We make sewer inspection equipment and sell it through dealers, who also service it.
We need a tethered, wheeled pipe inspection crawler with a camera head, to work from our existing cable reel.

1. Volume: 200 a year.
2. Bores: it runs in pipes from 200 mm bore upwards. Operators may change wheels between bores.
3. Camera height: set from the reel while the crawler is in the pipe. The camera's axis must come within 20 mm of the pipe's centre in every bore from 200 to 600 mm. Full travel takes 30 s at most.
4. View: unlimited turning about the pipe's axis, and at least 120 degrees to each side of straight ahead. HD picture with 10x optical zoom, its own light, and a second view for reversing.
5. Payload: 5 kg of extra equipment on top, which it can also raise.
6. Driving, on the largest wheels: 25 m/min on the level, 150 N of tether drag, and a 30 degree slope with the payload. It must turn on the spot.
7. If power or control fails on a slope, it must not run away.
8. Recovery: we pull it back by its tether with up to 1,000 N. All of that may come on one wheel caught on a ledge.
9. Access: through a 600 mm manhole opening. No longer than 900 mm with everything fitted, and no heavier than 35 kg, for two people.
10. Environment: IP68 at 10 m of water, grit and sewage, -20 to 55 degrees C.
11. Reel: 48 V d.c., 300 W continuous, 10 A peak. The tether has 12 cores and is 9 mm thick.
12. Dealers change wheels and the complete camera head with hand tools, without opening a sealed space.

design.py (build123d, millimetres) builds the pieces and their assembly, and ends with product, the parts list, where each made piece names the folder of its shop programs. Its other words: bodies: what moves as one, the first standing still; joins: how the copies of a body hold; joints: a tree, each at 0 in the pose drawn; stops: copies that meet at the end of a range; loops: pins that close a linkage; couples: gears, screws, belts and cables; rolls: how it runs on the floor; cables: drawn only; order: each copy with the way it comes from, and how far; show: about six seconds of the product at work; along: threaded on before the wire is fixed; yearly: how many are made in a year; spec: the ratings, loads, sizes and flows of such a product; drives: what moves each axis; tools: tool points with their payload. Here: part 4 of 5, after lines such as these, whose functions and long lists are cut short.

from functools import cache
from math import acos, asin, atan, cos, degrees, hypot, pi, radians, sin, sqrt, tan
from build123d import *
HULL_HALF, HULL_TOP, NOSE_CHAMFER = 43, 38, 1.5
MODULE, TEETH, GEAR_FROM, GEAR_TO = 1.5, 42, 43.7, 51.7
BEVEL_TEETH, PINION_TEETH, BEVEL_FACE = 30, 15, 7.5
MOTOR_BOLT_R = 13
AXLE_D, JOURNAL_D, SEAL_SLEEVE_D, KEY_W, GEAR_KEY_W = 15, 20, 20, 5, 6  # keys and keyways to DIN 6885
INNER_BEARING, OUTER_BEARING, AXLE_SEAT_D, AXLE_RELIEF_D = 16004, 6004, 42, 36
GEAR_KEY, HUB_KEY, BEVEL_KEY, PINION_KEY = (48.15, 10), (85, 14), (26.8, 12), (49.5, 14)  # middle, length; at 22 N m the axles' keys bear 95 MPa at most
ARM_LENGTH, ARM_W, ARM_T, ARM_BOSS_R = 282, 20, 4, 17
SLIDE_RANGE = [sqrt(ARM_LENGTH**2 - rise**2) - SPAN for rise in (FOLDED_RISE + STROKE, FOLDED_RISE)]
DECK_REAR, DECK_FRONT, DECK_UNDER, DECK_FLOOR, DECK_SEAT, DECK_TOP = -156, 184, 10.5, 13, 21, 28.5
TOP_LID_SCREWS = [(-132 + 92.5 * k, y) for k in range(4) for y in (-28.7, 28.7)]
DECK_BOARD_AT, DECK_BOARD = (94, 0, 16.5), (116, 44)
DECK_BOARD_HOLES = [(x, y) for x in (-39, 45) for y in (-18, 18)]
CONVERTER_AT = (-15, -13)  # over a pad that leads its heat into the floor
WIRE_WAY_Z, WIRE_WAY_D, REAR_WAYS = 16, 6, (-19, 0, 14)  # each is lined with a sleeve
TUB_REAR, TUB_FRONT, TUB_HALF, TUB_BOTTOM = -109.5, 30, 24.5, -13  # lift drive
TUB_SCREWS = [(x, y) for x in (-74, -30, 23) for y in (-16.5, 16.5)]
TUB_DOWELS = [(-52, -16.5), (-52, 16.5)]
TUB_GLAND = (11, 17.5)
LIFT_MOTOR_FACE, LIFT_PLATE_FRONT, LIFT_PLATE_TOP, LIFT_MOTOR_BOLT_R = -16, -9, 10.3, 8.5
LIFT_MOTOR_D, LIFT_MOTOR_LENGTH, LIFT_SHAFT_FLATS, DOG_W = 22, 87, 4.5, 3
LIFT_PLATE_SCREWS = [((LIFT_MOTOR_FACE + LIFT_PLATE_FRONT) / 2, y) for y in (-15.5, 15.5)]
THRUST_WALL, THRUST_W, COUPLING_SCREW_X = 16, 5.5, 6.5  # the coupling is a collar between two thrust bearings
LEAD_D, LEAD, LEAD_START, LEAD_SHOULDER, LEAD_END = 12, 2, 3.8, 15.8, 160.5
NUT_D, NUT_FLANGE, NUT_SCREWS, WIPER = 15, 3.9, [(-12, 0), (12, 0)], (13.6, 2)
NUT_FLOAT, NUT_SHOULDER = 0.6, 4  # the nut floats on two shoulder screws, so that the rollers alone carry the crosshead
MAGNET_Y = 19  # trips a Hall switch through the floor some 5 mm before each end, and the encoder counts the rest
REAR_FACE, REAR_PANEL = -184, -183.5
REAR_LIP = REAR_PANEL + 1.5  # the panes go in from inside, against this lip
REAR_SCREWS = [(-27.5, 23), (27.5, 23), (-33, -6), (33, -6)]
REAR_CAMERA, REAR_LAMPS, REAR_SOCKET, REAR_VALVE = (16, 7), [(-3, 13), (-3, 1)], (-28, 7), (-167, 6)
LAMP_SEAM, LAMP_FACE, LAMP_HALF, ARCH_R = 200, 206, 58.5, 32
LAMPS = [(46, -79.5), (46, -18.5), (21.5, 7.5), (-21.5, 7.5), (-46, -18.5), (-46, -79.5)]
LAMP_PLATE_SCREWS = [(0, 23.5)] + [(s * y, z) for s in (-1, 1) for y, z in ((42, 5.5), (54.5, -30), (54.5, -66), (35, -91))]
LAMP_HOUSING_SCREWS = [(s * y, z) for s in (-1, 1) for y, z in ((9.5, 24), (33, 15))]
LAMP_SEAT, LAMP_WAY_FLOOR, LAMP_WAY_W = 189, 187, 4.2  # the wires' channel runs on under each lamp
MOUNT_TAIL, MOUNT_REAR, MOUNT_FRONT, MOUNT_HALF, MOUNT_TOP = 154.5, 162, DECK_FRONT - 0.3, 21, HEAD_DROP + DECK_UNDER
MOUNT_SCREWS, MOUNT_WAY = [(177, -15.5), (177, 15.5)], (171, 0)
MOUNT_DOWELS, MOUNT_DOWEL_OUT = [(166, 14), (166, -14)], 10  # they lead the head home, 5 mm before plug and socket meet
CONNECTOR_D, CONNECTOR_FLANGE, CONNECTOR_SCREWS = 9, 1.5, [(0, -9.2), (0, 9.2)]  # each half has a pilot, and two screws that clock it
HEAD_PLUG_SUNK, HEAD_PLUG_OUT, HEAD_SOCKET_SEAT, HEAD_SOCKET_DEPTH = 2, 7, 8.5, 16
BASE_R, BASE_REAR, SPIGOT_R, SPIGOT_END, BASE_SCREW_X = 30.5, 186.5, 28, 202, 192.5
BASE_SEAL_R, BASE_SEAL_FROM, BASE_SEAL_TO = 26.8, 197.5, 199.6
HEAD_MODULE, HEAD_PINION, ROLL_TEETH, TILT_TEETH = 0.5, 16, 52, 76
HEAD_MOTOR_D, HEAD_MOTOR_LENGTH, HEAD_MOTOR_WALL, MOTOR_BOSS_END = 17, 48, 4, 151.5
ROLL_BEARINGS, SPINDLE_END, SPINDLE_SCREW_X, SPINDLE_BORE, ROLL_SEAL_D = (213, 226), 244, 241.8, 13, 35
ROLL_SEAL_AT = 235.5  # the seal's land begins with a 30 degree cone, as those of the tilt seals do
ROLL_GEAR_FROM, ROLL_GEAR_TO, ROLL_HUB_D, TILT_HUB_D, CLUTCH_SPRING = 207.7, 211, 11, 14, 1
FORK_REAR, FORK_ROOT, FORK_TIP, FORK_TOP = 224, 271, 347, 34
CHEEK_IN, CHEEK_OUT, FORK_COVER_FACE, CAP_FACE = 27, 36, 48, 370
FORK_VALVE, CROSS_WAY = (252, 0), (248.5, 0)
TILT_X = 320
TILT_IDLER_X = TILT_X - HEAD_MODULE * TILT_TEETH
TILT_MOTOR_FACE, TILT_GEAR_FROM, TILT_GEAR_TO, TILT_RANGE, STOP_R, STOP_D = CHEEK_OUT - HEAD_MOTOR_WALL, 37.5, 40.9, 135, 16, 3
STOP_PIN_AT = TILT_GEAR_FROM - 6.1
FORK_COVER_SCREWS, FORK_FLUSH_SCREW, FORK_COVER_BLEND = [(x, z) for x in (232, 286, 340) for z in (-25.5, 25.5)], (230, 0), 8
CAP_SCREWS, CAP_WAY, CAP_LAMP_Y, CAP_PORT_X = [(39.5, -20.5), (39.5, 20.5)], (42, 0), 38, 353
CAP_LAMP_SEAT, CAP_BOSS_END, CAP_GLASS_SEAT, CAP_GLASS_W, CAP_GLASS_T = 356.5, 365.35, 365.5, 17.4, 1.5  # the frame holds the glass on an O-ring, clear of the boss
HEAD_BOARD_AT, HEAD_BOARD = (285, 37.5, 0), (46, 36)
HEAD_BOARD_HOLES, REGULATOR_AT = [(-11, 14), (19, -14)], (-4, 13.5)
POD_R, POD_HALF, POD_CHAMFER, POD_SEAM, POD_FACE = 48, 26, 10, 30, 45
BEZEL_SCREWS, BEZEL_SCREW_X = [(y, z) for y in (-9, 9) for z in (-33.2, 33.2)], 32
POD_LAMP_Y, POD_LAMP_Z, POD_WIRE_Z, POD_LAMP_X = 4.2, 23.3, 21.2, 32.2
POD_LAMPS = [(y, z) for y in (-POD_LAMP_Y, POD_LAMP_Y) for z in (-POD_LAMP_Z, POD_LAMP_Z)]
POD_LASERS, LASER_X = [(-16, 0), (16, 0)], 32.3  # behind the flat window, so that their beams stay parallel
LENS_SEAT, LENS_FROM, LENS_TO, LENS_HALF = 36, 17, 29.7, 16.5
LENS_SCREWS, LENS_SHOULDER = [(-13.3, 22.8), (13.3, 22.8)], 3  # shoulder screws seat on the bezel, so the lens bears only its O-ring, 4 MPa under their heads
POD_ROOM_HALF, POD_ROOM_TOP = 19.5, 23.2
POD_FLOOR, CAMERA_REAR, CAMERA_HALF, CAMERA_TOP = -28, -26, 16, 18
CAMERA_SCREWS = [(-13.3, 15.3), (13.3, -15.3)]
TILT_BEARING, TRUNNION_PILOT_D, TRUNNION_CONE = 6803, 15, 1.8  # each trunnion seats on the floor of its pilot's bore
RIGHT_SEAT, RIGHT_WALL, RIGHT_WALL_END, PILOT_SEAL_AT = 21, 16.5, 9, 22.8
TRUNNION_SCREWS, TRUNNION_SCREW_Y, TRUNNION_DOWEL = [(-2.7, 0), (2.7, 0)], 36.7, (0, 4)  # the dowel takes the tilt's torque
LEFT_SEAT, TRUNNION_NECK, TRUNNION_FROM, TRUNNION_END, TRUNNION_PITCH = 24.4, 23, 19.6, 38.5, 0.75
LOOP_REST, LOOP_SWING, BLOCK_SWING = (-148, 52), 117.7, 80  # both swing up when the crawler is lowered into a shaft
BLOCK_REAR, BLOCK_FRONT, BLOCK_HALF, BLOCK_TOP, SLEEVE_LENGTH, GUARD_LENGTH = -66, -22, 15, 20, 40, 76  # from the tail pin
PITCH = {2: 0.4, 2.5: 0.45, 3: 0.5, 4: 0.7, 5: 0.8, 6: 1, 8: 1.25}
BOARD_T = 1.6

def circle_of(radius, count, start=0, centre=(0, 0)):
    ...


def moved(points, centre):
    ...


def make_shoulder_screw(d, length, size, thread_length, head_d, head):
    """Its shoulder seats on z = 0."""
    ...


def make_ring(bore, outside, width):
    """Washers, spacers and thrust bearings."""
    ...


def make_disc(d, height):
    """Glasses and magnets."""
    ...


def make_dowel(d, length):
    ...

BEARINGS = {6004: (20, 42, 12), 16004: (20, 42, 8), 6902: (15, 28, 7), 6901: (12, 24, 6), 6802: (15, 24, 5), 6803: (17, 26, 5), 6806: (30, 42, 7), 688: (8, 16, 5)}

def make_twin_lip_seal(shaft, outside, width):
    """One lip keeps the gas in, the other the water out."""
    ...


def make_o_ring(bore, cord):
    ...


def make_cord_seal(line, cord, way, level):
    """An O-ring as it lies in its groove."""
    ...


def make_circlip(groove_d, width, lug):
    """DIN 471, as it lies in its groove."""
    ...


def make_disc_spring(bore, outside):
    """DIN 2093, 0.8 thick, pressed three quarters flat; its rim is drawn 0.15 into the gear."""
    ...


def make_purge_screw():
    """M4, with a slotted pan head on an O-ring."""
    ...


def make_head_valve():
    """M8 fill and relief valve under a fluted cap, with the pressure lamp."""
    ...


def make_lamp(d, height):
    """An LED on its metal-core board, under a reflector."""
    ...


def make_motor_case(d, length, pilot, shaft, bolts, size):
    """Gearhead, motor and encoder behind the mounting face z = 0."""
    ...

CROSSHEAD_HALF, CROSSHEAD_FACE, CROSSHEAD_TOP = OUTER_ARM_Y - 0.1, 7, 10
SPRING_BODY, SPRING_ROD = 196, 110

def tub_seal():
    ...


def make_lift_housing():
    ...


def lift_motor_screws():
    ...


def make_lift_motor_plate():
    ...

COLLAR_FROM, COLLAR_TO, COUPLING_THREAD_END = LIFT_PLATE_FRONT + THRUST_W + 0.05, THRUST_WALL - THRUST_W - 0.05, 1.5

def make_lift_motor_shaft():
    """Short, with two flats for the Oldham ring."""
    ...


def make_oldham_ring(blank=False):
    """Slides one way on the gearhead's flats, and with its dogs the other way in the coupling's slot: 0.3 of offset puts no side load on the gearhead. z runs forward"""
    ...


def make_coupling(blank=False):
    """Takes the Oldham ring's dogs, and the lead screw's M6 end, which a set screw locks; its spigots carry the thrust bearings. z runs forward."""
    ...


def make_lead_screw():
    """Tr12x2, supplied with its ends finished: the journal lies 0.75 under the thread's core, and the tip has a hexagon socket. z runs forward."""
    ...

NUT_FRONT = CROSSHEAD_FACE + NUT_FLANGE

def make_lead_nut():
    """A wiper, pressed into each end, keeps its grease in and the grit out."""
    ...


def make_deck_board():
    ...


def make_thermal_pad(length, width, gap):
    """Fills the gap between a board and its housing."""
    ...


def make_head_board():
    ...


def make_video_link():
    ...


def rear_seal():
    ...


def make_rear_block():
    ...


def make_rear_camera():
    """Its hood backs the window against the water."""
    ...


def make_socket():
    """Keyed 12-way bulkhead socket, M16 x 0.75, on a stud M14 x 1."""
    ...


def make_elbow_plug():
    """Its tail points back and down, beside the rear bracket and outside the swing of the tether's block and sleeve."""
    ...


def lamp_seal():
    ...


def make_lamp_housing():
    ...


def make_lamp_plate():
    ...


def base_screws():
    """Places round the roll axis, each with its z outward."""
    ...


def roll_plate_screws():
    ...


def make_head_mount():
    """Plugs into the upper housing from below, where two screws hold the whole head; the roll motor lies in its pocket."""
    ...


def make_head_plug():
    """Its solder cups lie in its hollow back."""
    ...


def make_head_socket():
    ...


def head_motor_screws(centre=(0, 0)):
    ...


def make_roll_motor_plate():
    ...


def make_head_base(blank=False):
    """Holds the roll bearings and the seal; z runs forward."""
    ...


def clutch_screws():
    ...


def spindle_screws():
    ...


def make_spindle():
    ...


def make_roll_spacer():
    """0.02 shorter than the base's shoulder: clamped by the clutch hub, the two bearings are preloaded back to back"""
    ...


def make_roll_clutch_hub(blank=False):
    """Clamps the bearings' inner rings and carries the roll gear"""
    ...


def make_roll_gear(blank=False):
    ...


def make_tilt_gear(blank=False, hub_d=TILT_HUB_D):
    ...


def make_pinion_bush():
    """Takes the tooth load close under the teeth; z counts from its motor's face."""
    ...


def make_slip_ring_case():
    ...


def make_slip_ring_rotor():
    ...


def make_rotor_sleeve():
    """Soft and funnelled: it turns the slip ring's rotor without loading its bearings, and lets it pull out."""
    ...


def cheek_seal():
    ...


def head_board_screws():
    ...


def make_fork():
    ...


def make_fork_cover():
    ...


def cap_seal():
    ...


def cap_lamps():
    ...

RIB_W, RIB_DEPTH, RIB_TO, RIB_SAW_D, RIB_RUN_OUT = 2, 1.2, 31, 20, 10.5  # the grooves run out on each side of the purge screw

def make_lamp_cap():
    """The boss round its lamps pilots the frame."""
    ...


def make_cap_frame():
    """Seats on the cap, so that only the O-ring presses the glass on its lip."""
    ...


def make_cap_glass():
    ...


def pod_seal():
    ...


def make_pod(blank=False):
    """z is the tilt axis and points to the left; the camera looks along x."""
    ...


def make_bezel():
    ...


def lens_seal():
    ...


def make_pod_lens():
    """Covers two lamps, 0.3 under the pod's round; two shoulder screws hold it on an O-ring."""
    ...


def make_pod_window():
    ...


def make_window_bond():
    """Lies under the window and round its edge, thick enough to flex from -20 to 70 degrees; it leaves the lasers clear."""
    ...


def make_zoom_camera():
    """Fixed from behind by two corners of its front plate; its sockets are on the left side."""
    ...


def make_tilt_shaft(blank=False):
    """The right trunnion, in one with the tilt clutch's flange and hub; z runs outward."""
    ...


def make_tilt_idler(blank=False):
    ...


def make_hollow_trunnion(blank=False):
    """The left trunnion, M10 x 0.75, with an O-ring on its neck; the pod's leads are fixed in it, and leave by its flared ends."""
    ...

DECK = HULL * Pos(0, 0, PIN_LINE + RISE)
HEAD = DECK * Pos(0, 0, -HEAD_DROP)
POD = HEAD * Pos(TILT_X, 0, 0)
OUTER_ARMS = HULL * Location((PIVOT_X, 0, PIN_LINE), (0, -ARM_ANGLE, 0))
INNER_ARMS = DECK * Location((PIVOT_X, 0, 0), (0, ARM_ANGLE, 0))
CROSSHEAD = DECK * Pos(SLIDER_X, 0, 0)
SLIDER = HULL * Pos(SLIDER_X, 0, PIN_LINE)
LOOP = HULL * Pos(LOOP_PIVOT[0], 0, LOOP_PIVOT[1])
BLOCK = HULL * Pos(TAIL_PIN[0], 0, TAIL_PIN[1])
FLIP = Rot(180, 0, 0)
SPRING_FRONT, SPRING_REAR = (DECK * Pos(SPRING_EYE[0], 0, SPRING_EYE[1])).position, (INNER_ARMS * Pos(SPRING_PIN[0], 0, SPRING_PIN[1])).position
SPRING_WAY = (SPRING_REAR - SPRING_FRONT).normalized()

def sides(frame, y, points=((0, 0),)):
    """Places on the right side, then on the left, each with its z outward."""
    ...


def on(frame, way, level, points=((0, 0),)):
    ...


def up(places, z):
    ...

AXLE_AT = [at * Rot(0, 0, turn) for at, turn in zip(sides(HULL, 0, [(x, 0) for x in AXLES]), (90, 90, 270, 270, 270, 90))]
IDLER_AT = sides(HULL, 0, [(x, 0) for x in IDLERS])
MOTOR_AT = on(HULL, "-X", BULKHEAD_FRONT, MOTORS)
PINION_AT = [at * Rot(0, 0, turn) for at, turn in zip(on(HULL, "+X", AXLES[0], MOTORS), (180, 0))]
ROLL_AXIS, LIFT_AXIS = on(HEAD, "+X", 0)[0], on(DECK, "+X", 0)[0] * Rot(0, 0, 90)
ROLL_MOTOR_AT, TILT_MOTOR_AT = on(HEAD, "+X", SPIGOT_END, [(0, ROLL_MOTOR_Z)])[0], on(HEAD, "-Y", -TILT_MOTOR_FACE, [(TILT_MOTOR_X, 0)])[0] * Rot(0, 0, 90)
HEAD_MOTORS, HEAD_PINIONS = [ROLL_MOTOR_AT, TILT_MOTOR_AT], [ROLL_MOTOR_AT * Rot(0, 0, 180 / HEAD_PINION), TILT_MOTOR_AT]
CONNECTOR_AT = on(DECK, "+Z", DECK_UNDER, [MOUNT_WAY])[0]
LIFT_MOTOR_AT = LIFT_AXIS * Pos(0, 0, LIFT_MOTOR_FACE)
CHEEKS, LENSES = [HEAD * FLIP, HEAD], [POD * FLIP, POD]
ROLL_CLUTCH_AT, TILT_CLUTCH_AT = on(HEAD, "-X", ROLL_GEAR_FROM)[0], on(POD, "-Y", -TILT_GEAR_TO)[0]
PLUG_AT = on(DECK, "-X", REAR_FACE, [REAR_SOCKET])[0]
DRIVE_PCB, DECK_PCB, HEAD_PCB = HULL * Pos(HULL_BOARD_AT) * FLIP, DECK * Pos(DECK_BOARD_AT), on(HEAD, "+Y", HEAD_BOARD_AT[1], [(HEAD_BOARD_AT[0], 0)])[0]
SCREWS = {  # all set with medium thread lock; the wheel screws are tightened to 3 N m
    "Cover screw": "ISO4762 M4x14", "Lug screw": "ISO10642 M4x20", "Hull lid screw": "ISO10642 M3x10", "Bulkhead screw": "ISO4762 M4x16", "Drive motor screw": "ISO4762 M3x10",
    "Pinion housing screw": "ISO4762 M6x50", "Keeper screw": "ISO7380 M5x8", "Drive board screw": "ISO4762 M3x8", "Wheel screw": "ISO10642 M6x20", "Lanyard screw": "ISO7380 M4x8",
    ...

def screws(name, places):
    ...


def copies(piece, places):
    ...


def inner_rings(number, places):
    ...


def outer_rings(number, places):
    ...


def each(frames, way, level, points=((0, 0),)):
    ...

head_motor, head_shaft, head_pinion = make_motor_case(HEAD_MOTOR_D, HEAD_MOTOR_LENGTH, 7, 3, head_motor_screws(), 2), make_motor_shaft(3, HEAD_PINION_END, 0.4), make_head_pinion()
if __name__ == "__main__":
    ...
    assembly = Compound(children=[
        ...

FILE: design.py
        *screws("Top lid screw", on(DECK, "+Z", DECK_TOP - 3.5, TOP_LID_SCREWS)),  # Top lid screw
        DECK * make_lift_housing(),  # Lift housing-1
        on(DECK, "-Z", 0, [TUB_GLAND])[0] * make_ring(5, 6.7, 7),  # Gland sleeve-1
        DECK * make_cord_seal(tub_seal(), 1.5, "+Z", DECK_UNDER),  # Lift housing seal-1
        *screws("Lift housing screw", on(DECK, "+Z", DECK_FLOOR, TUB_SCREWS)),  # Lift housing screw
        *copies(make_dowel(3, 8), on(DECK, "+Z", DECK_UNDER - 5.5, TUB_DOWELS)),  # Lift housing dowel
        DECK * make_lift_motor_plate(),  # Lift motor plate-1
        *screws("Lift plate screw", on(DECK, "+Z", LIFT_PLATE_TOP, LIFT_PLATE_SCREWS)),  # Lift plate screw
        LIFT_MOTOR_AT * make_motor_case(LIFT_MOTOR_D, LIFT_MOTOR_LENGTH, 11, 6, lift_motor_screws(), 2),  # Lift motor-1
        LIFT_MOTOR_AT * make_lift_motor_shaft(),  # Lift motor shaft-1
        *screws("Lift motor screw", on(DECK, "+X", LIFT_PLATE_FRONT - 2.2, lift_motor_screws())),  # Lift motor screw
        LIFT_AXIS * make_oldham_ring(),  # Oldham ring-1
        LIFT_AXIS * make_coupling(),  # Coupling-1
        *screws("Coupling set screw", on(LIFT_AXIS, "+X", 8, [(0, COUPLING_SCREW_X)])),  # Coupling set screw
        LIFT_AXIS * make_lead_screw(),  # Lead screw-1
        CROSSHEAD * make_lead_nut(),  # Lead nut-1
        *copies(make_ring(LEAD_D, WIPER[0] + 0.2, WIPER[1]), on(CROSSHEAD, "-X", NUT_FRONT) + on(CROSSHEAD, "+X", -CROSSHEAD_FACE)),  # Nut wiper
        *copies(make_shoulder_screw(NUT_SHOULDER, 4, 3, 6, 7.5, 1.8), on(CROSSHEAD, "+X", CROSSHEAD_FACE, NUT_SCREWS)),  # Nut screw
        CROSSHEAD * Pos(0, MAGNET_Y, CROSSHEAD_TOP - 3) * make_disc(5, 3),  # Limit magnet-1
        *copies(make_ring(10, 18, THRUST_W / 2 - 0.02), on(DECK, "-X", COLLAR_FROM) + on(DECK, "+X", COLLAR_TO)),  # Thrust bearing shaft race
        *copies(make_ring(10.2, 18, THRUST_W / 2), on(DECK, "+X", LIFT_PLATE_FRONT) + on(DECK, "-X", THRUST_WALL)),  # Thrust bearing housing race
        *inner_rings(688, up([LIFT_AXIS], TUB_FRONT - 10)),  # Lift bearing inner ring
        *outer_rings(688, up([LIFT_AXIS], TUB_FRONT - 10)),  # Lift bearing outer ring
        LIFT_AXIS * Pos(0, 0, TUB_FRONT - 5) * make_twin_lip_seal(8, 16, 5),  # Lift seal-1
        DECK_PCB * Pos(CONVERTER_AT) * make_thermal_pad(30, 15, DECK_BOARD_AT[2] - DECK_FLOOR),  # Thermal pad-1
        DECK_PCB * make_deck_board(),  # Deck board-1
        *screws("Deck board screw", on(DECK, "+Z", DECK_BOARD_AT[2] + BOARD_T, moved(DECK_BOARD_HOLES, DECK_BOARD_AT))),  # Deck board screw
        DECK * make_video_link(),  # Video link-1
        DECK * make_rear_block(),  # Rear camera block-1
        DECK * make_cord_seal(rear_seal(), 1.5, "+X", DECK_REAR),  # Rear block seal-1
        *screws("Rear block screw", on(DECK, "-X", REAR_FACE + 9, REAR_SCREWS)),  # Rear block screw
        on(DECK, "-X", REAR_LIP + 2, [REAR_CAMERA])[0] * make_rear_camera(),  # Rear camera-1
        on(DECK, "+X", REAR_LIP, [REAR_CAMERA])[0] * make_disc(18, 2),  # Rear window-1
        *copies(make_lamp(9, 6), on(DECK, "-X", REAR_LIP + 7.5, REAR_LAMPS)),  # Rear lamp
        *copies(make_disc(9, 1.5), on(DECK, "+X", REAR_LIP, REAR_LAMPS)),  # Rear lamp glass
        PLUG_AT * make_socket(),  # Tether socket-1
        PLUG_AT * make_elbow_plug(),  # Tether plug-1
        DECK * make_lamp_housing(),  # Lamp housing-1
        *screws("Lamp housing screw", on(DECK, "+X", LAMP_SEAM - 10, LAMP_HOUSING_SCREWS)),  # Lamp housing screw
        on(DECK, "+X", DECK_FRONT + 0.39, [(0, WIRE_WAY_Z)])[0] * make_o_ring(6.5, 1),  # Lamp way O-ring-1
        DECK * make_cord_seal(lamp_seal(), 1.1, "+X", LAMP_SEAM),  # Lamp seal-1
        *copies(make_lamp(13.9, 10.8), on(DECK, "+X", LAMP_SEAT, LAMPS)),  # Flood lamp
        *copies(make_disc(16, 1.5), on(DECK, "+X", LAMP_SEAM + 0.1, LAMPS)),  # Flood lamp glass
        DECK * make_lamp_plate(),  # Lamp plate-1
        *screws("Lamp plate screw", on(DECK, "+X", LAMP_FACE - 3, LAMP_PLATE_SCREWS)),  # Lamp plate screw
        HEAD * make_head_mount(),  # Head mount-1
        *screws("Mount screw", on(DECK, "-Z", -11, MOUNT_SCREWS)),  # Mount screw
        *copies(make_dowel(4, 10 + MOUNT_DOWEL_OUT), on(HEAD, "+Z", MOUNT_TOP - 10, MOUNT_DOWELS)),  # Mount dowel
        CONNECTOR_AT * make_head_plug(),  # Head plug-1
        CONNECTOR_AT * make_head_socket(),  # Head socket-1
        *copies(make_o_ring(10.5, 1), up([CONNECTOR_AT], 0.39) + up([CONNECTOR_AT], -HEAD_SOCKET_SEAT - 0.39)),  # Connector O-ring
        *screws("Connector screw", on(CONNECTOR_AT, "-Z", -CONNECTOR_FLANGE, CONNECTOR_SCREWS) + on(CONNECTOR_AT, "+Z", CONNECTOR_FLANGE - HEAD_SOCKET_SEAT, CONNECTOR_SCREWS)),  # Connector screw
        ROLL_AXIS * Pos(0, 0, SPIGOT_END) * make_roll_motor_plate(),  # Roll motor plate-1
        *screws("Roll plate screw", on(HEAD, "+X", SPIGOT_END + HEAD_MOTOR_WALL, roll_plate_screws())),  # Roll plate screw
        *copies(head_motor, HEAD_MOTORS),  # Head motor
        *copies(head_shaft, HEAD_PINIONS),  # Head motor shaft
        *copies(head_pinion, HEAD_PINIONS),  # Head pinion
        *copies(make_pinion_bush(), HEAD_MOTORS),  # Pinion bush
        *screws("Head motor screw", each(HEAD_MOTORS, "+Z", HEAD_MOTOR_WALL - 1.7, head_motor_screws())),  # Head motor screw
        ROLL_AXIS * make_slip_ring_case(),  # Slip ring case-1
        ROLL_AXIS * make_slip_ring_rotor(),  # Slip ring rotor-1
        ROLL_AXIS * make_rotor_sleeve(),  # Rotor sleeve-1
        ROLL_AXIS * make_head_base(),  # Head base-1
        ROLL_AXIS * Pos(0, 0, (BASE_SEAL_FROM + BASE_SEAL_TO) / 2) * make_o_ring(53.3, 1.5),  # Base O-ring-1
        *screws("Base screw", [HEAD * at for at in base_screws()]),  # Base screw
        *inner_rings(6806, [ROLL_AXIS * Pos(0, 0, x) for x in ROLL_BEARINGS]),  # Roll bearing inner ring
        *outer_rings(6806, [ROLL_AXIS * Pos(0, 0, x) for x in ROLL_BEARINGS]),  # Roll bearing outer ring
        ROLL_AXIS * Pos(0, 0, ROLL_BEARINGS[0] + 7.01) * make_roll_spacer(),  # Roll spacer-1
        ROLL_AXIS * Pos(0, 0, ROLL_SEAL_AT) * make_twin_lip_seal(ROLL_SEAL_D, 42, 4),  # Roll seal-1
        ROLL_AXIS * make_spindle(),  # Roll spindle-1
        ROLL_AXIS * Pos(0, 0, SPINDLE_END + 0.39) * make_o_ring(16.4, 1),  # Spindle O-ring-1
        *screws("Spindle screw", on(ROLL_AXIS, "-Z", SPINDLE_SCREW_X, spindle_screws())),  # Spindle screw
        ROLL_AXIS * make_roll_gear(),  # Roll gear-1
        ROLL_AXIS * make_roll_clutch_hub(),  # Roll clutch hub-1
        *screws("Clutch hub screw", on(ROLL_AXIS, "-Z", ROLL_GEAR_TO, clutch_screws())),  # Clutch hub screw
        ROLL_CLUTCH_AT * make_disc_spring(11.2, 22.5),  # Roll clutch spring-1
        ROLL_CLUTCH_AT * Pos(0, 0, CLUTCH_SPRING) * make_circlip(10.5, 1.8, 3.3),  # Roll clutch circlip-1
        HEAD * make_fork(),  # Fork-1
        on(HEAD, "+Z", FORK_TOP, [FORK_VALVE])[0] * make_head_valve(),  # Head valve-1
        *copies(make_fork_cover(), CHEEKS),  # Fork cover
        *copies(make_ring(2, 2.9, 7), each(CHEEKS, "-X", FORK_TIP, [CAP_WAY]) + on(HEAD, "+Y", -CHEEK_OUT, [CROSS_WAY])),  # Cheek sleeve
        *copies(make_cord_seal(cheek_seal(), 1.1, "-Y", CHEEK_OUT), CHEEKS),  # Fork cover seal
        *screws("Fork cover screw", sides(HEAD, FORK_COVER_FACE - 7.5, FORK_COVER_SCREWS)),  # Fork cover screw
        *screws("Fork flush screw", sides(HEAD, FORK_COVER_FACE, [FORK_FLUSH_SCREW])),  # Fork flush screw
        *copies(make_lamp_cap(), CHEEKS),  # Lamp cap
        *copies(make_o_ring(4.5, 1.5), each(CHEEKS, "+X", FORK_TIP + 0.585, [CAP_WAY])),  # Cap O-ring
        *copies(make_lamp(12, 8.8), each(CHEEKS, "+X", CAP_LAMP_SEAT, cap_lamps())),  # Fork lamp
        *copies(make_cord_seal(cap_seal(), 1, "+X", CAP_GLASS_SEAT), CHEEKS),  # Cap glass seal
        *copies(make_cap_glass(), CHEEKS),  # Cap glass
        *copies(make_cap_frame(), CHEEKS),  # Cap frame
        *screws("Cap screw", each(CHEEKS, "+X", CAP_FACE, CAP_SCREWS)),  # Cap screw
        *copies(make_purge_screw(), sides(HEAD, FORK_COVER_FACE + 0.2 - RIB_DEPTH, [(CAP_PORT_X, 0)])),  # Purge screw
        HEAD_PCB * Pos(REGULATOR_AT) * make_thermal_pad(9, 9, HEAD_BOARD_AT[1] - CHEEK_OUT),  # Head thermal pad-1
        HEAD_PCB * make_head_board(),  # Head board-1
        *copies(make_ring(2.2, 4, HEAD_BOARD_AT[1] - CHEEK_OUT), on(HEAD, "+Y", CHEEK_OUT, head_board_screws())),  # Board spacer
        *screws("Head board screw", on(HEAD, "+Y", HEAD_BOARD_AT[1] + BOARD_T, head_board_screws())),  # Head board screw
        *inner_rings(TILT_BEARING, sides(POD, CHEEK_OUT - 5)),  # Tilt bearing inner ring
        *outer_rings(TILT_BEARING, sides(POD, CHEEK_OUT - 5)),  # Tilt bearing outer ring
        *copies(make_twin_lip_seal(17, 23, 2.9), [at * FLIP for at in sides(POD, CHEEK_OUT - 5.1)]),  # Tilt seal
        on(HEAD, "-Y", 0, [(TILT_IDLER_X, 0)])[0] * Rot(0, 0, 180 / TILT_TEETH) * make_tilt_idler(),  # Tilt idler-1
        on(HEAD, "-Y", -CHEEK_OUT, [(TILT_IDLER_X, 0)])[0] * make_shoulder_screw(4, 5, 3, 5, 7, 3),  # Idler shoulder screw-1
        on(POD, "-Y", 0)[0] * make_tilt_shaft(),  # Tilt shaft-1
        on(POD, "-Y", 0)[0] * make_tilt_gear(),  # Tilt gear-1
        TILT_CLUTCH_AT * make_disc_spring(14.2, 28),  # Tilt clutch spring-1
        TILT_CLUTCH_AT * Pos(0, 0, CLUTCH_SPRING) * make_circlip(13.4, 2.1, 3.5),  # Tilt clutch circlip-1
        on(HEAD, "-Y", -STOP_PIN_AT, [(TILT_X - STOP_R, 0)])[0] * make_dowel(STOP_D, 6),  # Tilt stop pin-1
        *screws("Trunnion screw", on(POD, "-Y", -TRUNNION_SCREW_Y, TRUNNION_SCREWS)),  # Trunnion screw

        on(POD, "+Y", 0)[0] * make_hollow_trunnion(),  # Hollow trunnion-1
        on(POD, "+Y", TRUNNION_NECK)[0] * make_ring(5.4, 5.9, 12),  # Trunnion sleeve-1
        on(POD, "+Y", TRUNNION_NECK + 0.55)[0] * make_o_ring(8.42, 1),  # Trunnion O-ring-1
        on(POD, "-Y", -PILOT_SEAL_AT - 0.7)[0] * make_o_ring(13.22, 1),  # Pilot O-ring-1
        on(on(POD, "+Y", 0)[0], "-Z", -RIGHT_WALL, [TRUNNION_DOWEL])[0] * make_dowel(3, 8),  # Trunnion dowel-1
        on(POD, "+Y", 0)[0] * make_pod(),  # Pod-1
        POD * make_cord_seal(pod_seal(), 1.1, "+X", POD_SEAM),  # Pod seal-1
        POD * make_bezel(),  # Bezel-1
        *screws("Bezel screw", on(POD, "+X", BEZEL_SCREW_X, BEZEL_SCREWS)),  # Bezel screw
        POD * make_zoom_camera(),  # Zoom camera-1
        *screws("Camera screw", on(POD, "-X", POD_SEAM - 2, CAMERA_SCREWS)),  # Camera screw
        on(POD, "+X", CAMERA_REAR)[0] * make_thermal_pad(26, 30, CAMERA_REAR - POD_FLOOR),  # Camera thermal pad-1
        on(POD, "+Y", CAMERA_HALF, [(-10, -11)])[0] * make_disc(3, 2),  # Pod thermistor-1
        POD * make_window_bond(),  # Window bond-1
        POD * make_pod_window(),  # Camera window-1
        *copies(make_lamp(7, 3.6), on(POD, "+X", POD_LAMP_X, POD_LAMPS)),  # Pod lamp
        *copies(make_disc(4, 10), on(POD, "+X", LASER_X, POD_LASERS)),  # Laser
        *copies(make_pod_lens(), LENSES),  # Pod lens
        *copies(make_cord_seal(lens_seal(), 1, "-X", LENS_SEAT), LENSES),  # Lens seal
        *copies(make_shoulder_screw(3, LENS_SHOULDER, 2, 3, 5, 1.5), each(LENSES, "+X", LENS_SEAT, LENS_SCREWS)),  # Lens screw
    ])


def n(name, *numbers):
    """Copies by number; one number alone counts from 1."""
    return [f"{name}-{k}" for k in (range(1, numbers[0] + 1) if len(numbers) == 1 else numbers)]


def one(*names):
    return [name if name[-1].isdigit() else name + "-1" for name in names]


def rings(name, k):
    return [f"{name} inner ring-{k}", f"{name} outer ring-{k}"]


def races(k):
    return [f"Thrust bearing shaft race-{k}", f"Thrust bearing housing race-{k}"]


def spot(frame, *point):
    return [round(v, 3) for v in (frame * Pos(*point)).position]


def put(names, way=None, travel=30, **more):
    return {"put": one(names) if isinstance(names, str) and names[0] != "@" else [names] if isinstance(names, str) else names, **({"from": list(way), "travel": travel} if way else {}), **more}


def group(name, *steps):
    return {"group": name, "steps": list(steps)}


def made(folder, material, finish, **more):
    return {"folder": folder, "material": material, "finish": finish, **more}


def bought(name, finish, material=None, grams=None, **more):
    return {"bought": name, "finish": finish, **({"material": material} if material else {}), **({"grams": grams} if grams else {}), **more}


def thread(male, d, pitch, start, end):
    return {"male": male, "d": d, "pitch": pitch, "from": list(start), "to": list(end)}


def stud(d, length):
    return [thread(True, d, PITCH[d], (0, 0, 0), (0, 0, -length))]


def face_threads(points, d):
    return [thread(False, d, PITCH[d], (*p, 0), (*p, -2.5 * d)) for p in points]


def hinge(name, parent, body, point, axis=(0, 1, 0), **more):
    return {"name": name, "type": "hinge", "on": parent, "moves": body, "at": list(point), "axis": list(axis), **more}


def cable(d, finish, *stretches):
    return {"d": d, "finish": finish, "through": [point for stretch in stretches for point in stretch]}


def run(body, frame, *points):
    """A stretch of cable on one body; each point is x, y, z and the way on."""
    return [[body, spot(frame, *point[:3]), [round(v, 3) for v in Vector(point[3]).normalized()]] for point in points]


X, Y, Z, BACK, RIGHT, DOWN = (1, 0, 0), (0, 1, 0), (0, 0, 1), (-1, 0, 0), (0, -1, 0), (0, 0, -1)
OUT, IN = (RIGHT, Y), (Y, RIGHT)  # by side: right, left
SIDES = ("right", "left")
ALUMINIUM, STAINLESS, GEAR_STEEL, BRONZE, BRASS = "aluminium 6061-T6", "stainless steel 304", "case-hardening steel 16MnCr5", "phosphor bronze", "brass C360"
BEARING_STEEL, SPRING_STEEL = "bearing steel 100Cr6", "spring steel"
ANODISED = ("Hull", "Hull lid", "Gear cover", "Pinion housing", "Bulkhead", "Ribbed wheel hub", "Middle wheel hub", "Wheel adapter", "Right lug", "Left lug", "Tail bracket", "Tether block", "Tether sleeve",
            "Spring bridge", "Spring anchor", "Upper housing", "Rear bracket", "Lift motor plate", "Rear camera block", "Lamp housing", "Lamp plate", "Head mount", "Roll motor plate",
            "Head base", "Fork", "Fork cover", "Lamp cap", "Cap frame", "Pod", "Bezel")
BRIGHT = ("Idler pin", "Bumper", "Bumper tab", "Tail loop", "Loop pivot", "Loop rest", "Tail pin", "Block cover", "Right rail", "Left rail", "Outer arm", "Inner arm", "Centre pin",
          "Pivot shaft", "Slider shaft", "Tie rod", "Guide", "Coupling", "Roll spindle", "Roll spacer", "Roll clutch hub", "Tilt shaft", "Hollow trunnion", "Wheel washer")
folder = lambda name: name.lower().replace(" ", "_")
seal = lambda name: bought(name, "black rubber", "rubber NBR")
M8_STUD = stud(8, 6)
DRIVE_MOTOR = "DC motor 32 mm, 48 V 90 W, with planetary gearhead 63:1, encoder and suppression"
LIFT_MOTOR = "DC motor 22 mm, 48 V 20 W, with planetary gearhead 84:1, short shaft with two flats, encoder and suppression"
HEAD_MOTOR = "DC motor 17 x 17 mm, 12 V 2 W, with planetary gearhead 246:1 for 0.3 N m, encoder and suppression"
TYRE_SET = "pneumatic tyre 9x3.50-4, 4 ply, with tube and bent Schrader valve"
LEAD_SET, SLIP_RING, GAS_SPRING = "lead screw Tr12x2, stainless, with bronze flange nut and wipers", "capsule slip ring 12.4 mm, 12 ways, 2 A, for HD video", "gas spring 10/22, stainless, 600 N, with eyes"

PIECES = {
    **{name: made(folder(name), ALUMINIUM, "aluminium") for name in ANODISED},
    **{name: made(folder(name), STAINLESS, "stainless steel") for name in BRIGHT},
    **{name: made(folder(name), ALUMINIUM, "black paint") for name in ("Top lid", "Lift housing", "Inner rim")},
    "Spoked rim": made("spoked_rim", ALUMINIUM, "aluminium", inside="black paint"),
    **{name: made(folder(name), GEAR_STEEL, "steel") for name in ("Axle gear", "Idler gear", "Roll gear", "Tilt gear", "Tilt idler", "Head pinion")},
    **{name: made(folder(name), BRONZE, "bronze") for name in ("Pivot bush", "Slide roller", "Spacer", "Oldham ring", "Pinion bush")},
    **{name: made(folder(name), "stainless steel 420", "stainless steel") for name in ("Drive axle", "Axle", "Seal sleeve", "Crosshead")},
    **{name: made(folder(name), "rubber NR", "black rubber") for name in ("Ribbed tyre", "Middle tyre")},
    **{name: made(folder(name), "FR4", "green") for name in ("Drive board", "Deck board", "Head board")},
    "Pod lens": made("pod_lens", "PC", "clear"),
    **{name: bought(size, "stainless steel", STAINLESS) for name, size in SCREWS.items()},
    **{f"{name} {ring} ring": {"bought": f"BEARING {number}"} for ring in ("inner", "outer")
       for name, number in (("Wheel bearing", OUTER_BEARING), ("Idler bearing", 6901), ("Pinion bearing", 6902), ("Shank bearing", 6802), ("Lift bearing", 688), ("Tilt bearing", TILT_BEARING))},
    **{f"{name} {ring} ring": bought("ball bearing {}, {}x{}x{}".format(number, *BEARINGS[number]), "steel", BEARING_STEEL) for ring in ("inner", "outer")
       for name, number in (("Hull bearing", INNER_BEARING), ("Roll bearing", 6806))},
    "Pinion spacer": bought("bearing inner race IR 15x18x16", "steel", BEARING_STEEL),
    **{f"{axis} clutch spring": bought(f"disc spring DIN 2093 {size}", "blackened steel", SPRING_STEEL, flexible=True) for axis, size in (("Roll", "22.5x11.2x0.8"), ("Tilt", "28x14.2x0.8"))},
    **{f"{axis} clutch circlip": bought(f"circlip DIN 471 {d}x1", "blackened steel", SPRING_STEEL, flexible=True) for axis, d in (("Roll", ROLL_HUB_D), ("Tilt", TILT_HUB_D))},
    **{f"Thrust bearing {race} race": bought("thrust ball bearing F10-18M", "steel", BEARING_STEEL) for race in ("shaft", "housing")},
    **{name: bought(f"ISO2338 {size}", "stainless steel", STAINLESS) for name, size in (("Cover dowel", "4x10"), ("Lift housing dowel", "3x8"), ("Bulkhead dowel", "3x10"), ("Mount dowel", "4x20"),
                                                                                  ("Drive dog", "6x16"), ("Spring pin", "6x20"), ("Tilt stop pin", "3x6"), ("Trunnion dowel", "3x8"))},
    **{name: bought(f"parallel key DIN 6885 B {w}x{w}x{key[1]}", "steel", "steel C45") for name, w, key in (("Gear key", GEAR_KEY_W, GEAR_KEY), ("Bevel key", KEY_W, BEVEL_KEY))},
    "Pinion key": bought(f"parallel key DIN 6885 A 3x3x{PINION_KEY[1]}", "steel", "steel C45"),
    "Hub key": bought(f"parallel key DIN 6885 B 5x5x{HUB_KEY[1]}", "stainless steel", STAINLESS),
    **{name: bought("washer DIN 9021 M5", "stainless steel", STAINLESS) for name in ("Loop washer", "Slider washer")},
    "Pivot washer": bought("ISO7089 M5", "stainless steel", STAINLESS),
    "Bevel clip": {"bought": "DIN6799 12"},
    **{name: bought(f"insulating sleeve {size}", "white plastic", "PA6") for name, size in (("Way sleeve", "5x6x16"), ("Front way sleeve", "5x6x10"), ("Gland sleeve", "5x6.7x7"), ("Cheek sleeve", "2x3x7"), ("Trunnion sleeve", "5.4x6x12"))},
    "Board spacer": bought("spacer 2.2x4x1.5", "white plastic", "PA6"),
    **{name: seal(f"O-ring, cord {cord}, laid in its groove") for name, cord in (("Hull lid seal", 1.5), ("Gear cover seal", 1.5), ("Top lid seal", 1.5), ("Lift housing seal", 1.5), ("Rear block seal", 1.5),
                                                                             ("Lamp seal", 1.1), ("Fork cover seal", 1.1), ("Pod seal", 1.1))},
    **{name: bought("O-ring, cord 1, silicone of 50 Shore, laid in its groove", "black rubber", "silicone") for name in ("Lens seal", "Cap glass seal")},
    **{name: seal(f"ORING {size}") for name, size in (("Lamp way O-ring", "6.5x1"), ("Connector O-ring", "10.5x1"), ("Base O-ring", "53.5x1.5"), ("Spindle O-ring", "16.5x1"), ("Cap O-ring", "4.5x1.5"),
                                                      ("Trunnion O-ring", "8.5x1"), ("Pilot O-ring", "13x1"), ("Sleeve O-ring", "14.5x1.5"))},
    "Rotor sleeve": seal("rubber sleeve 4.8x8x6"),
    "Axle seal": seal("radial shaft seal 20x30x4, pressure type for 5 bar"),
    **{name: seal(f"radial shaft seal {size}, two opposed lips") for name, size in (("Lift seal", "8x16x5"), ("Roll seal", "35x42x4"), ("Tilt seal", "17x23x3"))},
    "Drive motor": bought(DRIVE_MOTOR, "black paint", "steel C45", 590, threads=face_threads(circle_of(MOTOR_BOLT_R, 4, 45), 3)),
    "Drive motor shaft": bought(DRIVE_MOTOR, "steel", "steel C45", 15),
    "Lift motor": bought(LIFT_MOTOR, "steel", "steel C45", 170, threads=face_threads(lift_motor_screws(), 2)),
    "Lift motor shaft": bought(LIFT_MOTOR, "steel", "steel C45", 6),
    "Head motor": bought(HEAD_MOTOR, "steel", "steel C45", 52, threads=face_threads(head_motor_screws(), 2)),
    "Head motor shaft": bought(HEAD_MOTOR, "steel", "steel C45", 1),
    "Bevel wheel": bought("bevel gear module 1.5, 30 teeth, hardened, bore 15 with keyway", "blackened steel", GEAR_STEEL),
    "Bevel pinion": bought("bevel pinion shaft module 1.5, 15 teeth, hardened, ground shank 15, bore 8 with keyway", "blackened steel", GEAR_STEEL),
    "Lead screw": bought(LEAD_SET, "stainless steel", STAINLESS, threads=[thread(True, 6, 1, (0, 0, LEAD_START), (0, 0, LEAD_SHOULDER))]),
    "Lead nut": bought(LEAD_SET, "bronze", BRONZE),
    "Nut wiper": bought(LEAD_SET, "black rubber", "TPU"),
    "Gas spring cylinder": bought(GAS_SPRING, "black paint", STAINLESS, 190),
    "Gas spring rod": bought(GAS_SPRING, "chrome", STAINLESS, 65),
    "Slip ring case": bought(SLIP_RING, "black plastic", "PBT-GF30", 8),
    "Slip ring rotor": bought(SLIP_RING, "black plastic", "PBT-GF30", 2),
    "Tyre": bought(TYRE_SET, "black rubber", "rubber NR", 720),
    "Tube": bought(TYRE_SET, "black rubber", "rubber NR", 120),
    "Tyre valve": bought(TYRE_SET, "brass", BRASS, 10),
    "Fill valve": bought("gas fill valve M8 with 0.7 bar relief and sealing cap", "stainless steel", STAINLESS, threads=M8_STUD),
    "Head valve": bought("gas fill valve M8 with 0.7 bar relief, cap and 12 V pressure lamp", "aluminium", ALUMINIUM, threads=M8_STUD),
    "Cable entry": bought("banjo cable gland M8, IP68, for 6 mm lead", "stainless steel", STAINLESS, threads=M8_STUD),
    "Block gland": bought("cable gland M12, IP68, for 6 mm lead", "black plastic", "PA6", threads=[thread(True, 12, 1.5, (0, 0, 0), (0, 0, -7))]),
    "Index plunger": bought("index plunger M8 with knob", "black plastic", STAINLESS, 18, threads=stud(8, 9)),
    "Tether boot": bought("bend relief boot for 9 mm tether", "#d9806a plastic", "TPU"),
    "Splice resin": bought("polyurethane potting resin", "black rubber", "TPU"),
    "Bend guard": bought("spiral bend guard 24 mm", "stainless steel", STAINLESS),
    "Tether socket": bought("keyed bulkhead socket M16, 12 ways of 3 A, 150 V, IP68", "stainless steel", STAINLESS, 22, threads=[thread(True, 14, 1, (0, 0, 0), (0, 0, -8)), thread(True, 16, 0.75, (0, 0, 3), (0, 0, 12))]),
    "Tether plug": bought("keyed elbow plug M16, 12 ways of 3 A, 150 V, IP68", "black plastic", "PA6", 35, threads=[thread(False, 16, 0.75, (0, 0, 3), (0, 0, 12))]),
    "Lanyard tab": bought("wire lanyard 1.5 x 120 with eyelet and loop", "stainless steel", STAINLESS),
    **{f"Head {half}": bought(f"keyed blind-mate flange {half} 9 mm, floating insert with 12 ways and a coaxial way, IP68", "stainless steel", STAINLESS) for half in ("plug", "socket")},
    **{name: bought(f"thermal gap pad {size}, 6 W/m K, self-adhesive", "grey rubber", "silicone") for name, size in (("Thermal pad", "30 x 15 x 3.5"), ("Head thermal pad", "9 x 9 x 1.5"), ("Camera thermal pad", "26 x 30 x 2"))},
    "Pod thermistor": bought("NTC thermistor 10 kilohm, bead with leads", "black plastic", "PBT-GF30"),
    "Limit magnet": {"bought": "MAGNET 5x3"},
    "Video link": bought("two-wire Ethernet and video link module 12 V 2 W", "green", "FR4", 18),
    "Zoom camera": bought("HD zoom camera block 10x, 1920 x 1080, 12 V 3 W, for -30 to 70 degrees", "black plastic", "ABS", 110),
    "Rear camera": bought("camera module 2.1 megapixels, 12 V 1 W", "black plastic", "ABS", 12),
    "Laser": bought("laser diode module 4 mm, 3 V 1 mW", "brass", BRASS),
    "Flood lamp": bought("LED 12 V 3.5 W on metal-core board, with regulator, reflector and leads at its back", "chrome", ALUMINIUM, 3),
    "Fork lamp": bought("LED 12 V 2 W on metal-core board, with regulator and reflector", "chrome", ALUMINIUM, 1.5),
    "Pod lamp": bought("LED 12 V 2 W on metal-core board, with regulator and reflector", "chrome", ALUMINIUM),
    "Rear lamp": bought("LED 12 V 1 W on metal-core board, with regulator and reflector", "chrome", ALUMINIUM, 1),
    "Window bond": bought("elastic polyurethane glazing adhesive, on primer", "black rubber", "TPU"),
    "Camera window": bought("sapphire window 41 x 29 x 2 with demisting film", "clear", "glass"),
    **{name: bought(f"toughened glass {size}", "clear", "glass") for name, size in (("Rear window", "18 x 2"), ("Rear lamp glass", "9 x 1.5"), ("Flood lamp glass", "16 x 1.5"), ("Cap glass", "31.4 x 17.4 x 1.5"))},
    "Purge screw": bought("sealing screw M4x4, slotted pan head with O-ring", "stainless steel", STAINLESS, threads=stud(4, 4)),
    "Idler shoulder screw": bought("shoulder screw 4 x 5, M3, hardened and ground", "blackened steel", "alloy steel 42CrMo4", threads=stud(3, 5)),
    "Lens screw": bought("shoulder screw 3 x 3, M2, low head, with a nylon patch in place of thread lock", "stainless steel", STAINLESS, threads=stud(2, 3)),
    "Nut screw": bought("shoulder screw 4 x 4, M3, low head, hardened and tempered to a yield of 800 MPa", "stainless steel", "stainless steel 420", threads=stud(3, 6)),
}
PIECES["Bumper screw"]["threads"] = stud(5, 14)
PIECES["Hollow trunnion"]["threads"] = [thread(True, 10, TRUNNION_PITCH, (0, 0, TRUNNION_FROM), (0, 0, TRUNNION_NECK))]
PIECES["Pod"]["threads"] = [thread(False, 10, TRUNNION_PITCH, (0, 0, TRUNNION_NECK), (0, 0, POD_ROOM_HALF))]
PIECES["Coupling"]["threads"] = [thread(False, 6, 1, (0, 0, LEAD_SHOULDER), (0, 0, COUPLING_THREAD_END))]
PIECES["Tether sleeve"]["threads"] = [thread(True, 16, 1, (0, 0, -6.5), (0, 0, -2))]
PIECES["Tether block"]["threads"] = [thread(False, 16, 1, (BLOCK_REAR, 0, 0), (BLOCK_REAR + 9, 0, 0))]

AXLE_NAMES = [f"{side} {place} axle" for side in SIDES for place in ("rear", "middle", "front")]
AXLE_JOINTS = [name.replace("rear axle", "drive") for name in AXLE_NAMES]
AXLE_COPIES = ["Drive axle-1", "Axle-1", "Axle-2", "Drive axle-2", "Axle-3", "Axle-4"]
IDLER_NAMES = [f"{side} {place} idler" for side in SIDES for place in ("rear", "front")]
LARGE, SMALL = {0: 1, 2: 2, 3: 3, 5: 4}, {1: 1, 4: 2}  # axle: number of its wheel


def dogs(a):
    return n("Drive dog", *range(4 * a + 1, 4 * a + 5))


def small_wheel_parts(a):
    return [f"Ribbed wheel hub-{LARGE[a]}", f"Ribbed tyre-{LARGE[a]}"] if a in LARGE else [f"Middle wheel hub-{SMALL[a]}", f"Middle tyre-{SMALL[a]}"]


def axle_body(a):
    side, k = a // 3 + 1, LARGE.get(a) or SMALL[a]
    wheel = ([f"{name}-{k}" for name in ("Ribbed wheel hub", "Ribbed tyre", "Wheel washer", "Wheel screw", "Wheel adapter", "Inner rim", "Spoked rim", "Tyre", "Tube", "Tyre valve")] + n("Rim bolt", 3 * k - 2, 3 * k - 1, 3 * k)
             if a in LARGE else [f"Middle wheel hub-{k}", f"Middle tyre-{k}", f"Wheel washer-{k + 4}", f"Wheel screw-{k + 4}"])
    return ([AXLE_COPIES[a], *[f"{name}-{a + 1}" for name in ("Gear key", "Hub key", "Axle gear", "Hull bearing inner ring", "Wheel bearing inner ring", "Seal sleeve", "Sleeve O-ring")], *dogs(a), *wheel]
            + [f"{name}-{side}" for name in ("Bevel wheel", "Bevel key", "Bevel clip") if a % 3 == 0])


BODIES = {
    "hull": [],
    **{name: axle_body(a) for a, name in enumerate(AXLE_NAMES)},
    **{name: [f"Idler gear-{k}", f"Idler bearing outer ring-{k}"] for k, name in enumerate(IDLER_NAMES, 1)},
    **{f"{side} pinion": [f"{name}-{k}" for name in ("Drive motor shaft", "Pinion key", "Bevel pinion", "Pinion bearing inner ring", "Pinion spacer", "Shank bearing inner ring")] for k, side in enumerate(SIDES, 1)},
    "tail loop": one("Tail loop"),
    "tether block": one("Tether block", "Splice resin", "Block cover", "Block gland", "Tether sleeve", "Tether boot", "Bend guard") + n("Block screw", 4),
    "outer arms": n("Outer arm", 2) + n("Pivot bush", 4) + n("Centre pin", 2) + n("Centre screw", 2) + one("Tie rod") + n("Tie screw", 2),
    "inner arms": n("Inner arm", 2) + n("Pivot bush", *range(5, 11)) + one("Spring bridge", "Spring pin-2") + n("Tie screw", 3, 4, 5, 6),
    # the slide rollers and spacers turn freely on the pins of slider and crosshead
    "slider": one("Slider shaft") + n("Spacer", 5, 6) + n("Slide roller", 2) + n("Slider washer", 2) + n("Slider screw", 2),
    "crosshead": one("Crosshead", "Lead nut", "Limit magnet") + n("Nut wiper", 2) + n("Nut screw", 2) + n("Slide roller", 3, 4) + n("Slider washer", 3, 4) + n("Slider screw", 3, 4),
    "gas cylinder": one("Gas spring cylinder"),
    "gas rod": one("Gas spring rod"),
    "lift screw": one("Lead screw", "Coupling", "Coupling set screw", "Oldham ring", "Lift motor shaft", "Lift bearing inner ring") + n("Thrust bearing shaft race", 2),
    "deck": one("Upper housing", "Pivot shaft-2", "Pivot washer-3", "Pivot screw-3", "Spring pin", "Spring anchor", "Rear bracket", "Bracket screw", "Bracket pivot screw", "Top lid", "Top lid seal",
                "Lift housing", "Gland sleeve", "Lift housing seal", "Lift motor plate", "Lift motor", "Lift bearing outer ring", "Lift seal", "Front way sleeve", "Thermal pad", "Deck board", "Video link",
                "Rear camera block", "Rear block seal", "Rear camera", "Rear window", "Tether socket", "Tether plug", "Fill valve-2", "Cable entry-2", "Lamp housing", "Lamp way O-ring", "Lamp seal",
                "Lamp plate", "Head mount", "Head plug", "Head socket", "Roll motor plate", "Head motor", "Pinion bush", "Slip ring case", "Head base", "Base O-ring", "Roll seal")
    + n("Spacer", 3, 4) + [copy for name, count in (("Way sleeve", 3), ("Guide", 2), ("Guide screw", 5), ("Anchor screw", 2), ("Top lid screw", 8), ("Lift housing screw", 6), ("Lift housing dowel", 2), ("Lift plate screw", 2),
                                                    ("Lift motor screw", 4), ("Deck board screw", 4), ("Rear block screw", 4), ("Rear lamp", 2), ("Rear lamp glass", 2), ("Lamp housing screw", 4),
                                                    ("Flood lamp", 6), ("Flood lamp glass", 6), ("Lamp plate screw", 9), ("Mount screw", 2), ("Roll plate screw", 3), ("Head motor screw", 2),
                                                    ("Mount dowel", 2), ("Connector O-ring", 2), ("Connector screw", 4), ("Base screw", 4), ("Roll bearing outer ring", 2), ("Thrust bearing housing race", 2)) for copy in n(name, count)],
    "roll pinion": one("Head motor shaft", "Head pinion"),
    "fork": one("Fork", "Roll spindle", "Spindle O-ring", "Roll spacer", "Roll clutch hub", "Roll gear", "Roll clutch spring", "Roll clutch circlip", "Rotor sleeve", "Slip ring rotor",
                "Head valve", "Head motor-2", "Pinion bush-2", "Head thermal pad", "Head board", "Idler shoulder screw", "Tilt stop pin") + n("Head motor screw", 3, 4)
    + [copy for name, count in (("Roll bearing inner ring", 2), ("Spindle screw", 4), ("Clutch hub screw", 4), ("Fork cover", 2), ("Fork cover seal", 2), ("Fork cover screw", 12), ("Fork flush screw", 2), ("Lamp cap", 2),
                                ("Cap O-ring", 2), ("Fork lamp", 4), ("Cap glass seal", 2), ("Cap glass", 2), ("Cap frame", 2), ("Cap screw", 4), ("Purge screw", 2), ("Board spacer", 2), ("Head board screw", 2),
                                ("Tilt bearing outer ring", 2), ("Tilt seal", 2), ("Cheek sleeve", 3)) for copy in n(name, count)],
    "tilt pinion": one("Head motor shaft-2", "Head pinion-2"),
    "tilt idler": one("Tilt idler"),
    "pod": one("Pod", "Pod seal", "Bezel", "Zoom camera", "Camera thermal pad", "Pod thermistor", "Window bond", "Camera window", "Tilt shaft", "Tilt gear", "Tilt clutch spring", "Tilt clutch circlip",
               "Pilot O-ring", "Trunnion dowel", "Hollow trunnion", "Trunnion O-ring", "Trunnion sleeve")
    + [copy for name, count in (("Tilt bearing inner ring", 2), ("Trunnion screw", 2), ("Bezel screw", 4), ("Camera screw", 2), ("Pod lamp", 4), ("Laser", 2), ("Pod lens", 2),
                                ("Lens seal", 2), ("Lens screw", 4)) for copy in n(name, count)],
}


def joined(how, pairs):
    return [[a, b, how] for a, b in pairs]


def into(holder, *held):
    return [(copy, one(holder)[0]) for copy in one(*held)]


JOINS = joined("press", [
    *into("Hull", *n("Idler pin", 4), *n("Cover dowel", 4)), *into("Pinion housing", *n("Bulkhead dowel", 2)),
    *[pair for a, axle in enumerate(AXLE_COPIES) for pair in into(axle, f"Hull bearing inner ring-{a + 1}", f"Wheel bearing inner ring-{a + 1}")
      + into(f"Gear cover-{a // 3 + 1}", f"Axle seal-{a + 1}", f"Axle seal-{a + 7}") + into(small_wheel_parts(a)[0], *dogs(a))],
    *zip(n("Idler bearing outer ring", 4), n("Idler gear", 4)), *zip(n("Pinion bearing inner ring", 2), n("Bevel pinion", 2)), *zip(n("Shank bearing inner ring", 2), n("Bevel pinion", 2)),
    *into("Outer arm-1", *n("Pivot bush", 1, 2)), *into("Outer arm-2", *n("Pivot bush", 3, 4)), *into("Inner arm-1", *n("Pivot bush", 5, 6, 7)), *into("Inner arm-2", *n("Pivot bush", 8, 9, 10)),
    *into("Spring anchor", "Spring pin-1"), *into("Spring bridge", "Spring pin-2"), *into("Tether sleeve", "Bend guard"),
    *into("Lift housing", "Lift bearing outer ring", "Lift seal", *n("Lift housing dowel", 2)), *into("Lead nut", *n("Nut wiper", 2)),
    *into("Head mount", *n("Mount dowel", 2)), *into("Roll motor plate", "Pinion bush-1"), *into("Head base", *n("Roll bearing outer ring", 2), "Roll seal"), *into("Rotor sleeve", "Slip ring rotor"),
    *into("Fork", *n("Tilt bearing outer ring", 2), *n("Tilt seal", 2), "Tilt stop pin", "Pinion bush-2"), *into("Pod", "Trunnion dowel"),
]) + joined("glue", [  # glasses behind their lips and sleeves in sealant, lamps in heat-conducting cement, pinions in retaining compound; the resin bonds as it sets
    *into("Lamp housing", *n("Flood lamp", 6)), *into("Lamp plate", *n("Flood lamp glass", 6)), *into("Rear camera block", "Rear camera", "Rear window", *n("Rear lamp", 2), *n("Rear lamp glass", 2)),
    *into("Lamp cap-1", *n("Fork lamp", 1, 2)), *into("Lamp cap-2", *n("Fork lamp", 3, 4)), *into("Bezel", "Window bond", *n("Pod lamp", 4), *n("Laser", 2)), *into("Window bond", "Camera window"),
    *into("Upper housing", "Video link", "Thermal pad"), *into("Crosshead", "Limit magnet"), *into("Roll motor plate", "Slip ring case"), *into("Tether sleeve", "Tether boot"),
    *into("Roll clutch hub", "Rotor sleeve"), *into("Zoom camera", "Camera thermal pad", "Pod thermistor"),
    *into("Fork", "Head thermal pad", "Cheek sleeve-3"), *into("Tether block", "Splice resin"),
    *into("Upper housing", *n("Way sleeve", 3), "Front way sleeve"), *into("Lift housing", "Gland sleeve"), *into("Hollow trunnion", "Trunnion sleeve"), *zip(n("Cheek sleeve", 2), n("Fork cover", 2)),
    *zip(n("Head pinion", 2), n("Head motor shaft", 2)),
    *zip(n("Tyre valve", 4), n("Tube", 4)),  # a tube comes with its valve vulcanised in
]) + joined("overmould", [*zip(n("Ribbed tyre", 4), n("Ribbed wheel hub", 4)), *zip(n("Middle tyre", 2), n("Middle wheel hub", 2))]) + joined("weld", into("Bumper", *n("Bumper tab", 2)))  # TIG

JOINTS = [
    *[hinge(joint, "hull", body, spot(place, 0, 0, HULL_HALF)) for joint, body, place in zip(AXLE_JOINTS, AXLE_NAMES, AXLE_AT)],
    *[hinge(name, "hull", name, spot(place, 0, 0, GEAR_TO)) for name, place in zip(IDLER_NAMES, IDLER_AT)],
    *[hinge(f"{side} pinion", "hull", f"{side} pinion", spot(place, 0, 0, 0), X) for side, place in zip(SIDES, MOTOR_AT)],
    hinge("tail loop", "hull", "tail loop", spot(LOOP, 0, 0, 0), range=[0, LOOP_SWING], holds_by=one("Loop rest", "Tail loop")),  # nothing clamps it: it lies on its rests and is swung up by hand
    hinge("tether swivel", "hull", "tether block", spot(BLOCK, 0, 0, 0), range=[0, BLOCK_SWING], holds_by="load", after={"tail loop": 90}),
    hinge("lower pivot", "hull", "outer arms", spot(OUTER_ARMS, 0, 0, 0)),
    hinge("scissor pin", "outer arms", "inner arms", spot(OUTER_ARMS, ARM_LENGTH / 2, 0, 0)),
    hinge("upper pivot", "inner arms", "deck", spot(INNER_ARMS, 0, 0, 0)),
    {"name": "lift", "type": "slide", "on": "deck", "moves": "crosshead", "at": spot(CROSSHEAD, 0, 0, 0), "axis": BACK, "range": [round(-v, 2) for v in reversed(SLIDE_RANGE)]},
    {"name": "lower slide", "type": "slide", "on": "hull", "moves": "slider", "at": spot(SLIDER, 0, 0, 0), "axis": BACK, "range": [round(-v, 2) for v in reversed(SLIDE_RANGE)]},
    hinge("lift screw", "deck", "lift screw", spot(DECK, TUB_FRONT - 8, 0, 0), X),
    hinge("spring eye", "deck", "gas cylinder", SPRING_FRONT),
    {"name": "spring stroke", "type": "slide", "on": "gas cylinder", "moves": "gas rod", "at": list(SPRING_FRONT + SPRING_WAY * SPRING_BODY), "axis": list(SPRING_WAY), "range": [-22, 13]},
    hinge("head roll", "deck", "fork", spot(HEAD, ROLL_BEARINGS[1], 0, 0), X),
    hinge("roll pinion", "deck", "roll pinion", spot(ROLL_MOTOR_AT, 0, 0, 0), X),
    hinge("head tilt", "fork", "pod", spot(POD, 0, 0, 0), range=[-TILT_RANGE, TILT_RANGE]),
    hinge("tilt idler", "fork", "tilt idler", spot(HEAD, TILT_IDLER_X, -TILT_GEAR_FROM, 0)),
    hinge("tilt pinion", "fork", "tilt pinion", spot(TILT_MOTOR_AT, 0, 0, 0)),
]


def couple(follows, drive, ratio, *between, **more):
    return {"follows": follows, "drive": drive, "ratio": ratio, "between": one(*between), **more}


COUPLES = [
    *[c for s in (0, 1) for k in (0, 1) for c in (couple(IDLER_NAMES[2 * s + k], AXLE_JOINTS[3 * s + k], -1, f"Idler gear-{2 * s + k + 1}", f"Axle gear-{3 * s + k + 1}"),
                                                  couple(AXLE_JOINTS[3 * s + k + 1], IDLER_NAMES[2 * s + k], -1, f"Axle gear-{3 * s + k + 2}", f"Idler gear-{2 * s + k + 1}"))],
    *[couple(f"{side} pinion", f"{side} drive", way * BEVEL_TEETH / PINION_TEETH, f"Bevel pinion-{k}", f"Bevel wheel-{k}") for k, side, way in zip((1, 2), SIDES, (1, -1))],
    couple("lift screw", "lift", 360 / LEAD, "Lead screw", "Lead nut", unit=True),
    couple("roll pinion", "head roll", -ROLL_TEETH / HEAD_PINION, "Head pinion-1", "Roll gear"),
    couple("tilt idler", "head tilt", -1, "Tilt idler", "Tilt gear"),
    couple("tilt pinion", "tilt idler", -TILT_TEETH / HEAD_PINION, "Head pinion-2", "Tilt idler"),
]


def half(name, count, s):
    """The copies on one side."""
    return [f"{name}-{k + 1}" for k in range(s * count, (s + 1) * count)]


def gear_train(s):
    out, inward, axles = OUT[s], IN[s], range(3 * s, 3 * s + 3)
    steps = [put(half("Idler pin", 2, s) + half("Cover dowel", 2, s), out)]
    for a in axles:
        steps += [group(AXLE_NAMES[a], put(AXLE_COPIES[a]), put(f"Gear key-{a + 1}", list(AXLE_AT[a].x_axis.direction), 10), put(f"Axle gear-{a + 1}", inward, 50), put(rings("Hull bearing", a + 1), inward),
                        put(rings("Wheel bearing", a + 1), out, 45), put(f"Sleeve O-ring-{a + 1}", out, 35), put(f"Seal sleeve-{a + 1}", out, 35)), put("@" + AXLE_NAMES[a], out, 60)]
    steps += [put(f"Bevel key-{s + 1}", Z, 60), put(f"Bevel wheel-{s + 1}", path=[[0, 22 * inward[1], 0], [0, 0, 70]]), put(f"Bevel clip-{s + 1}", Z, 60)]
    for k in (2 * s + 1, 2 * s + 2):
        steps += [group(IDLER_NAMES[k - 1], put(f"Idler gear-{k}"), put(rings("Idler bearing", k), out))]
    return steps


def drive_motor(s):
    k, name = s + 1, f"{SIDES[s]} motor"
    return [group(name, put([f"Drive motor-{k}", f"Drive motor shaft-{k}"]), put(f"Pinion key-{k}", list(PINION_AT[s].y_axis.direction), 10)), put("@" + name, X)]


def pinion(s):
    k, name = s + 1, f"{SIDES[s]} pinion"
    return [group(name, put(f"Bevel pinion-{k}"), put(rings("Pinion bearing", k), X, 40), put(f"Pinion spacer-{k}", X), put(rings("Shank bearing", k), X)), put("@" + name, BACK, 50)]


def gear_cover(s):
    """The cover slips over its bearings; the seals go in last, over their sleeves' chamfers."""
    out, inward, axles = OUT[s], IN[s], range(3 * s + 1, 3 * s + 4)
    return [*[put("@" + name, out) for name in IDLER_NAMES[2 * s:2 * s + 2]], group(f"{SIDES[s]} cover", put(f"Gear cover-{s + 1}"), put(f"Gear cover seal-{s + 1}", inward, 10)),
            put(f"@{SIDES[s]} cover", out, 70), put(half("Cover screw", 10, s), out), put(n("Axle seal", *axles), out), put(n("Axle seal", *[a + 6 for a in axles]), out),
            put(("Right lug", "Left lug")[s], out), put(half("Lug screw", 2, s), out)]


def small_wheel(a):
    out, k = OUT[a // 3], LARGE.get(a) or SMALL[a]
    hub, tyre = small_wheel_parts(a)
    return [put(f"Hub key-{a + 1}", list(AXLE_AT[a].x_axis.direction), 10), group(f"small wheel {a + 1}", put(hub), put(tyre, out, 40), put(dogs(a), out)), put(f"@small wheel {a + 1}", out, 50),
            *([] if a in LARGE else [put(f"Wheel washer-{k + 4}", out), put(f"Wheel screw-{k + 4}", out)])]


def large_wheel(a):
    out, k = OUT[a // 3], LARGE[a]
    return [group(f"large wheel {k}", put(f"Wheel adapter-{k}"), put(f"Inner rim-{k}", out, 60), put([f"Tyre-{k}", f"Tube-{k}", f"Tyre valve-{k}"], out, 90),
                  put(f"Spoked rim-{k}", out, 50), put(n("Rim bolt", 3 * k - 2, 3 * k - 1, 3 * k), out, 50)),
            put(f"@large wheel {k}", out, 50), put(f"Wheel washer-{k}", out, 90), put(f"Wheel screw-{k}", out, 100)]


def arm(name, s, bushes):
    return group(f"{SIDES[s]} {name.lower()}", put(f"{name}-{s + 1}"), put(n("Pivot bush", *bushes), OUT[s], 10))
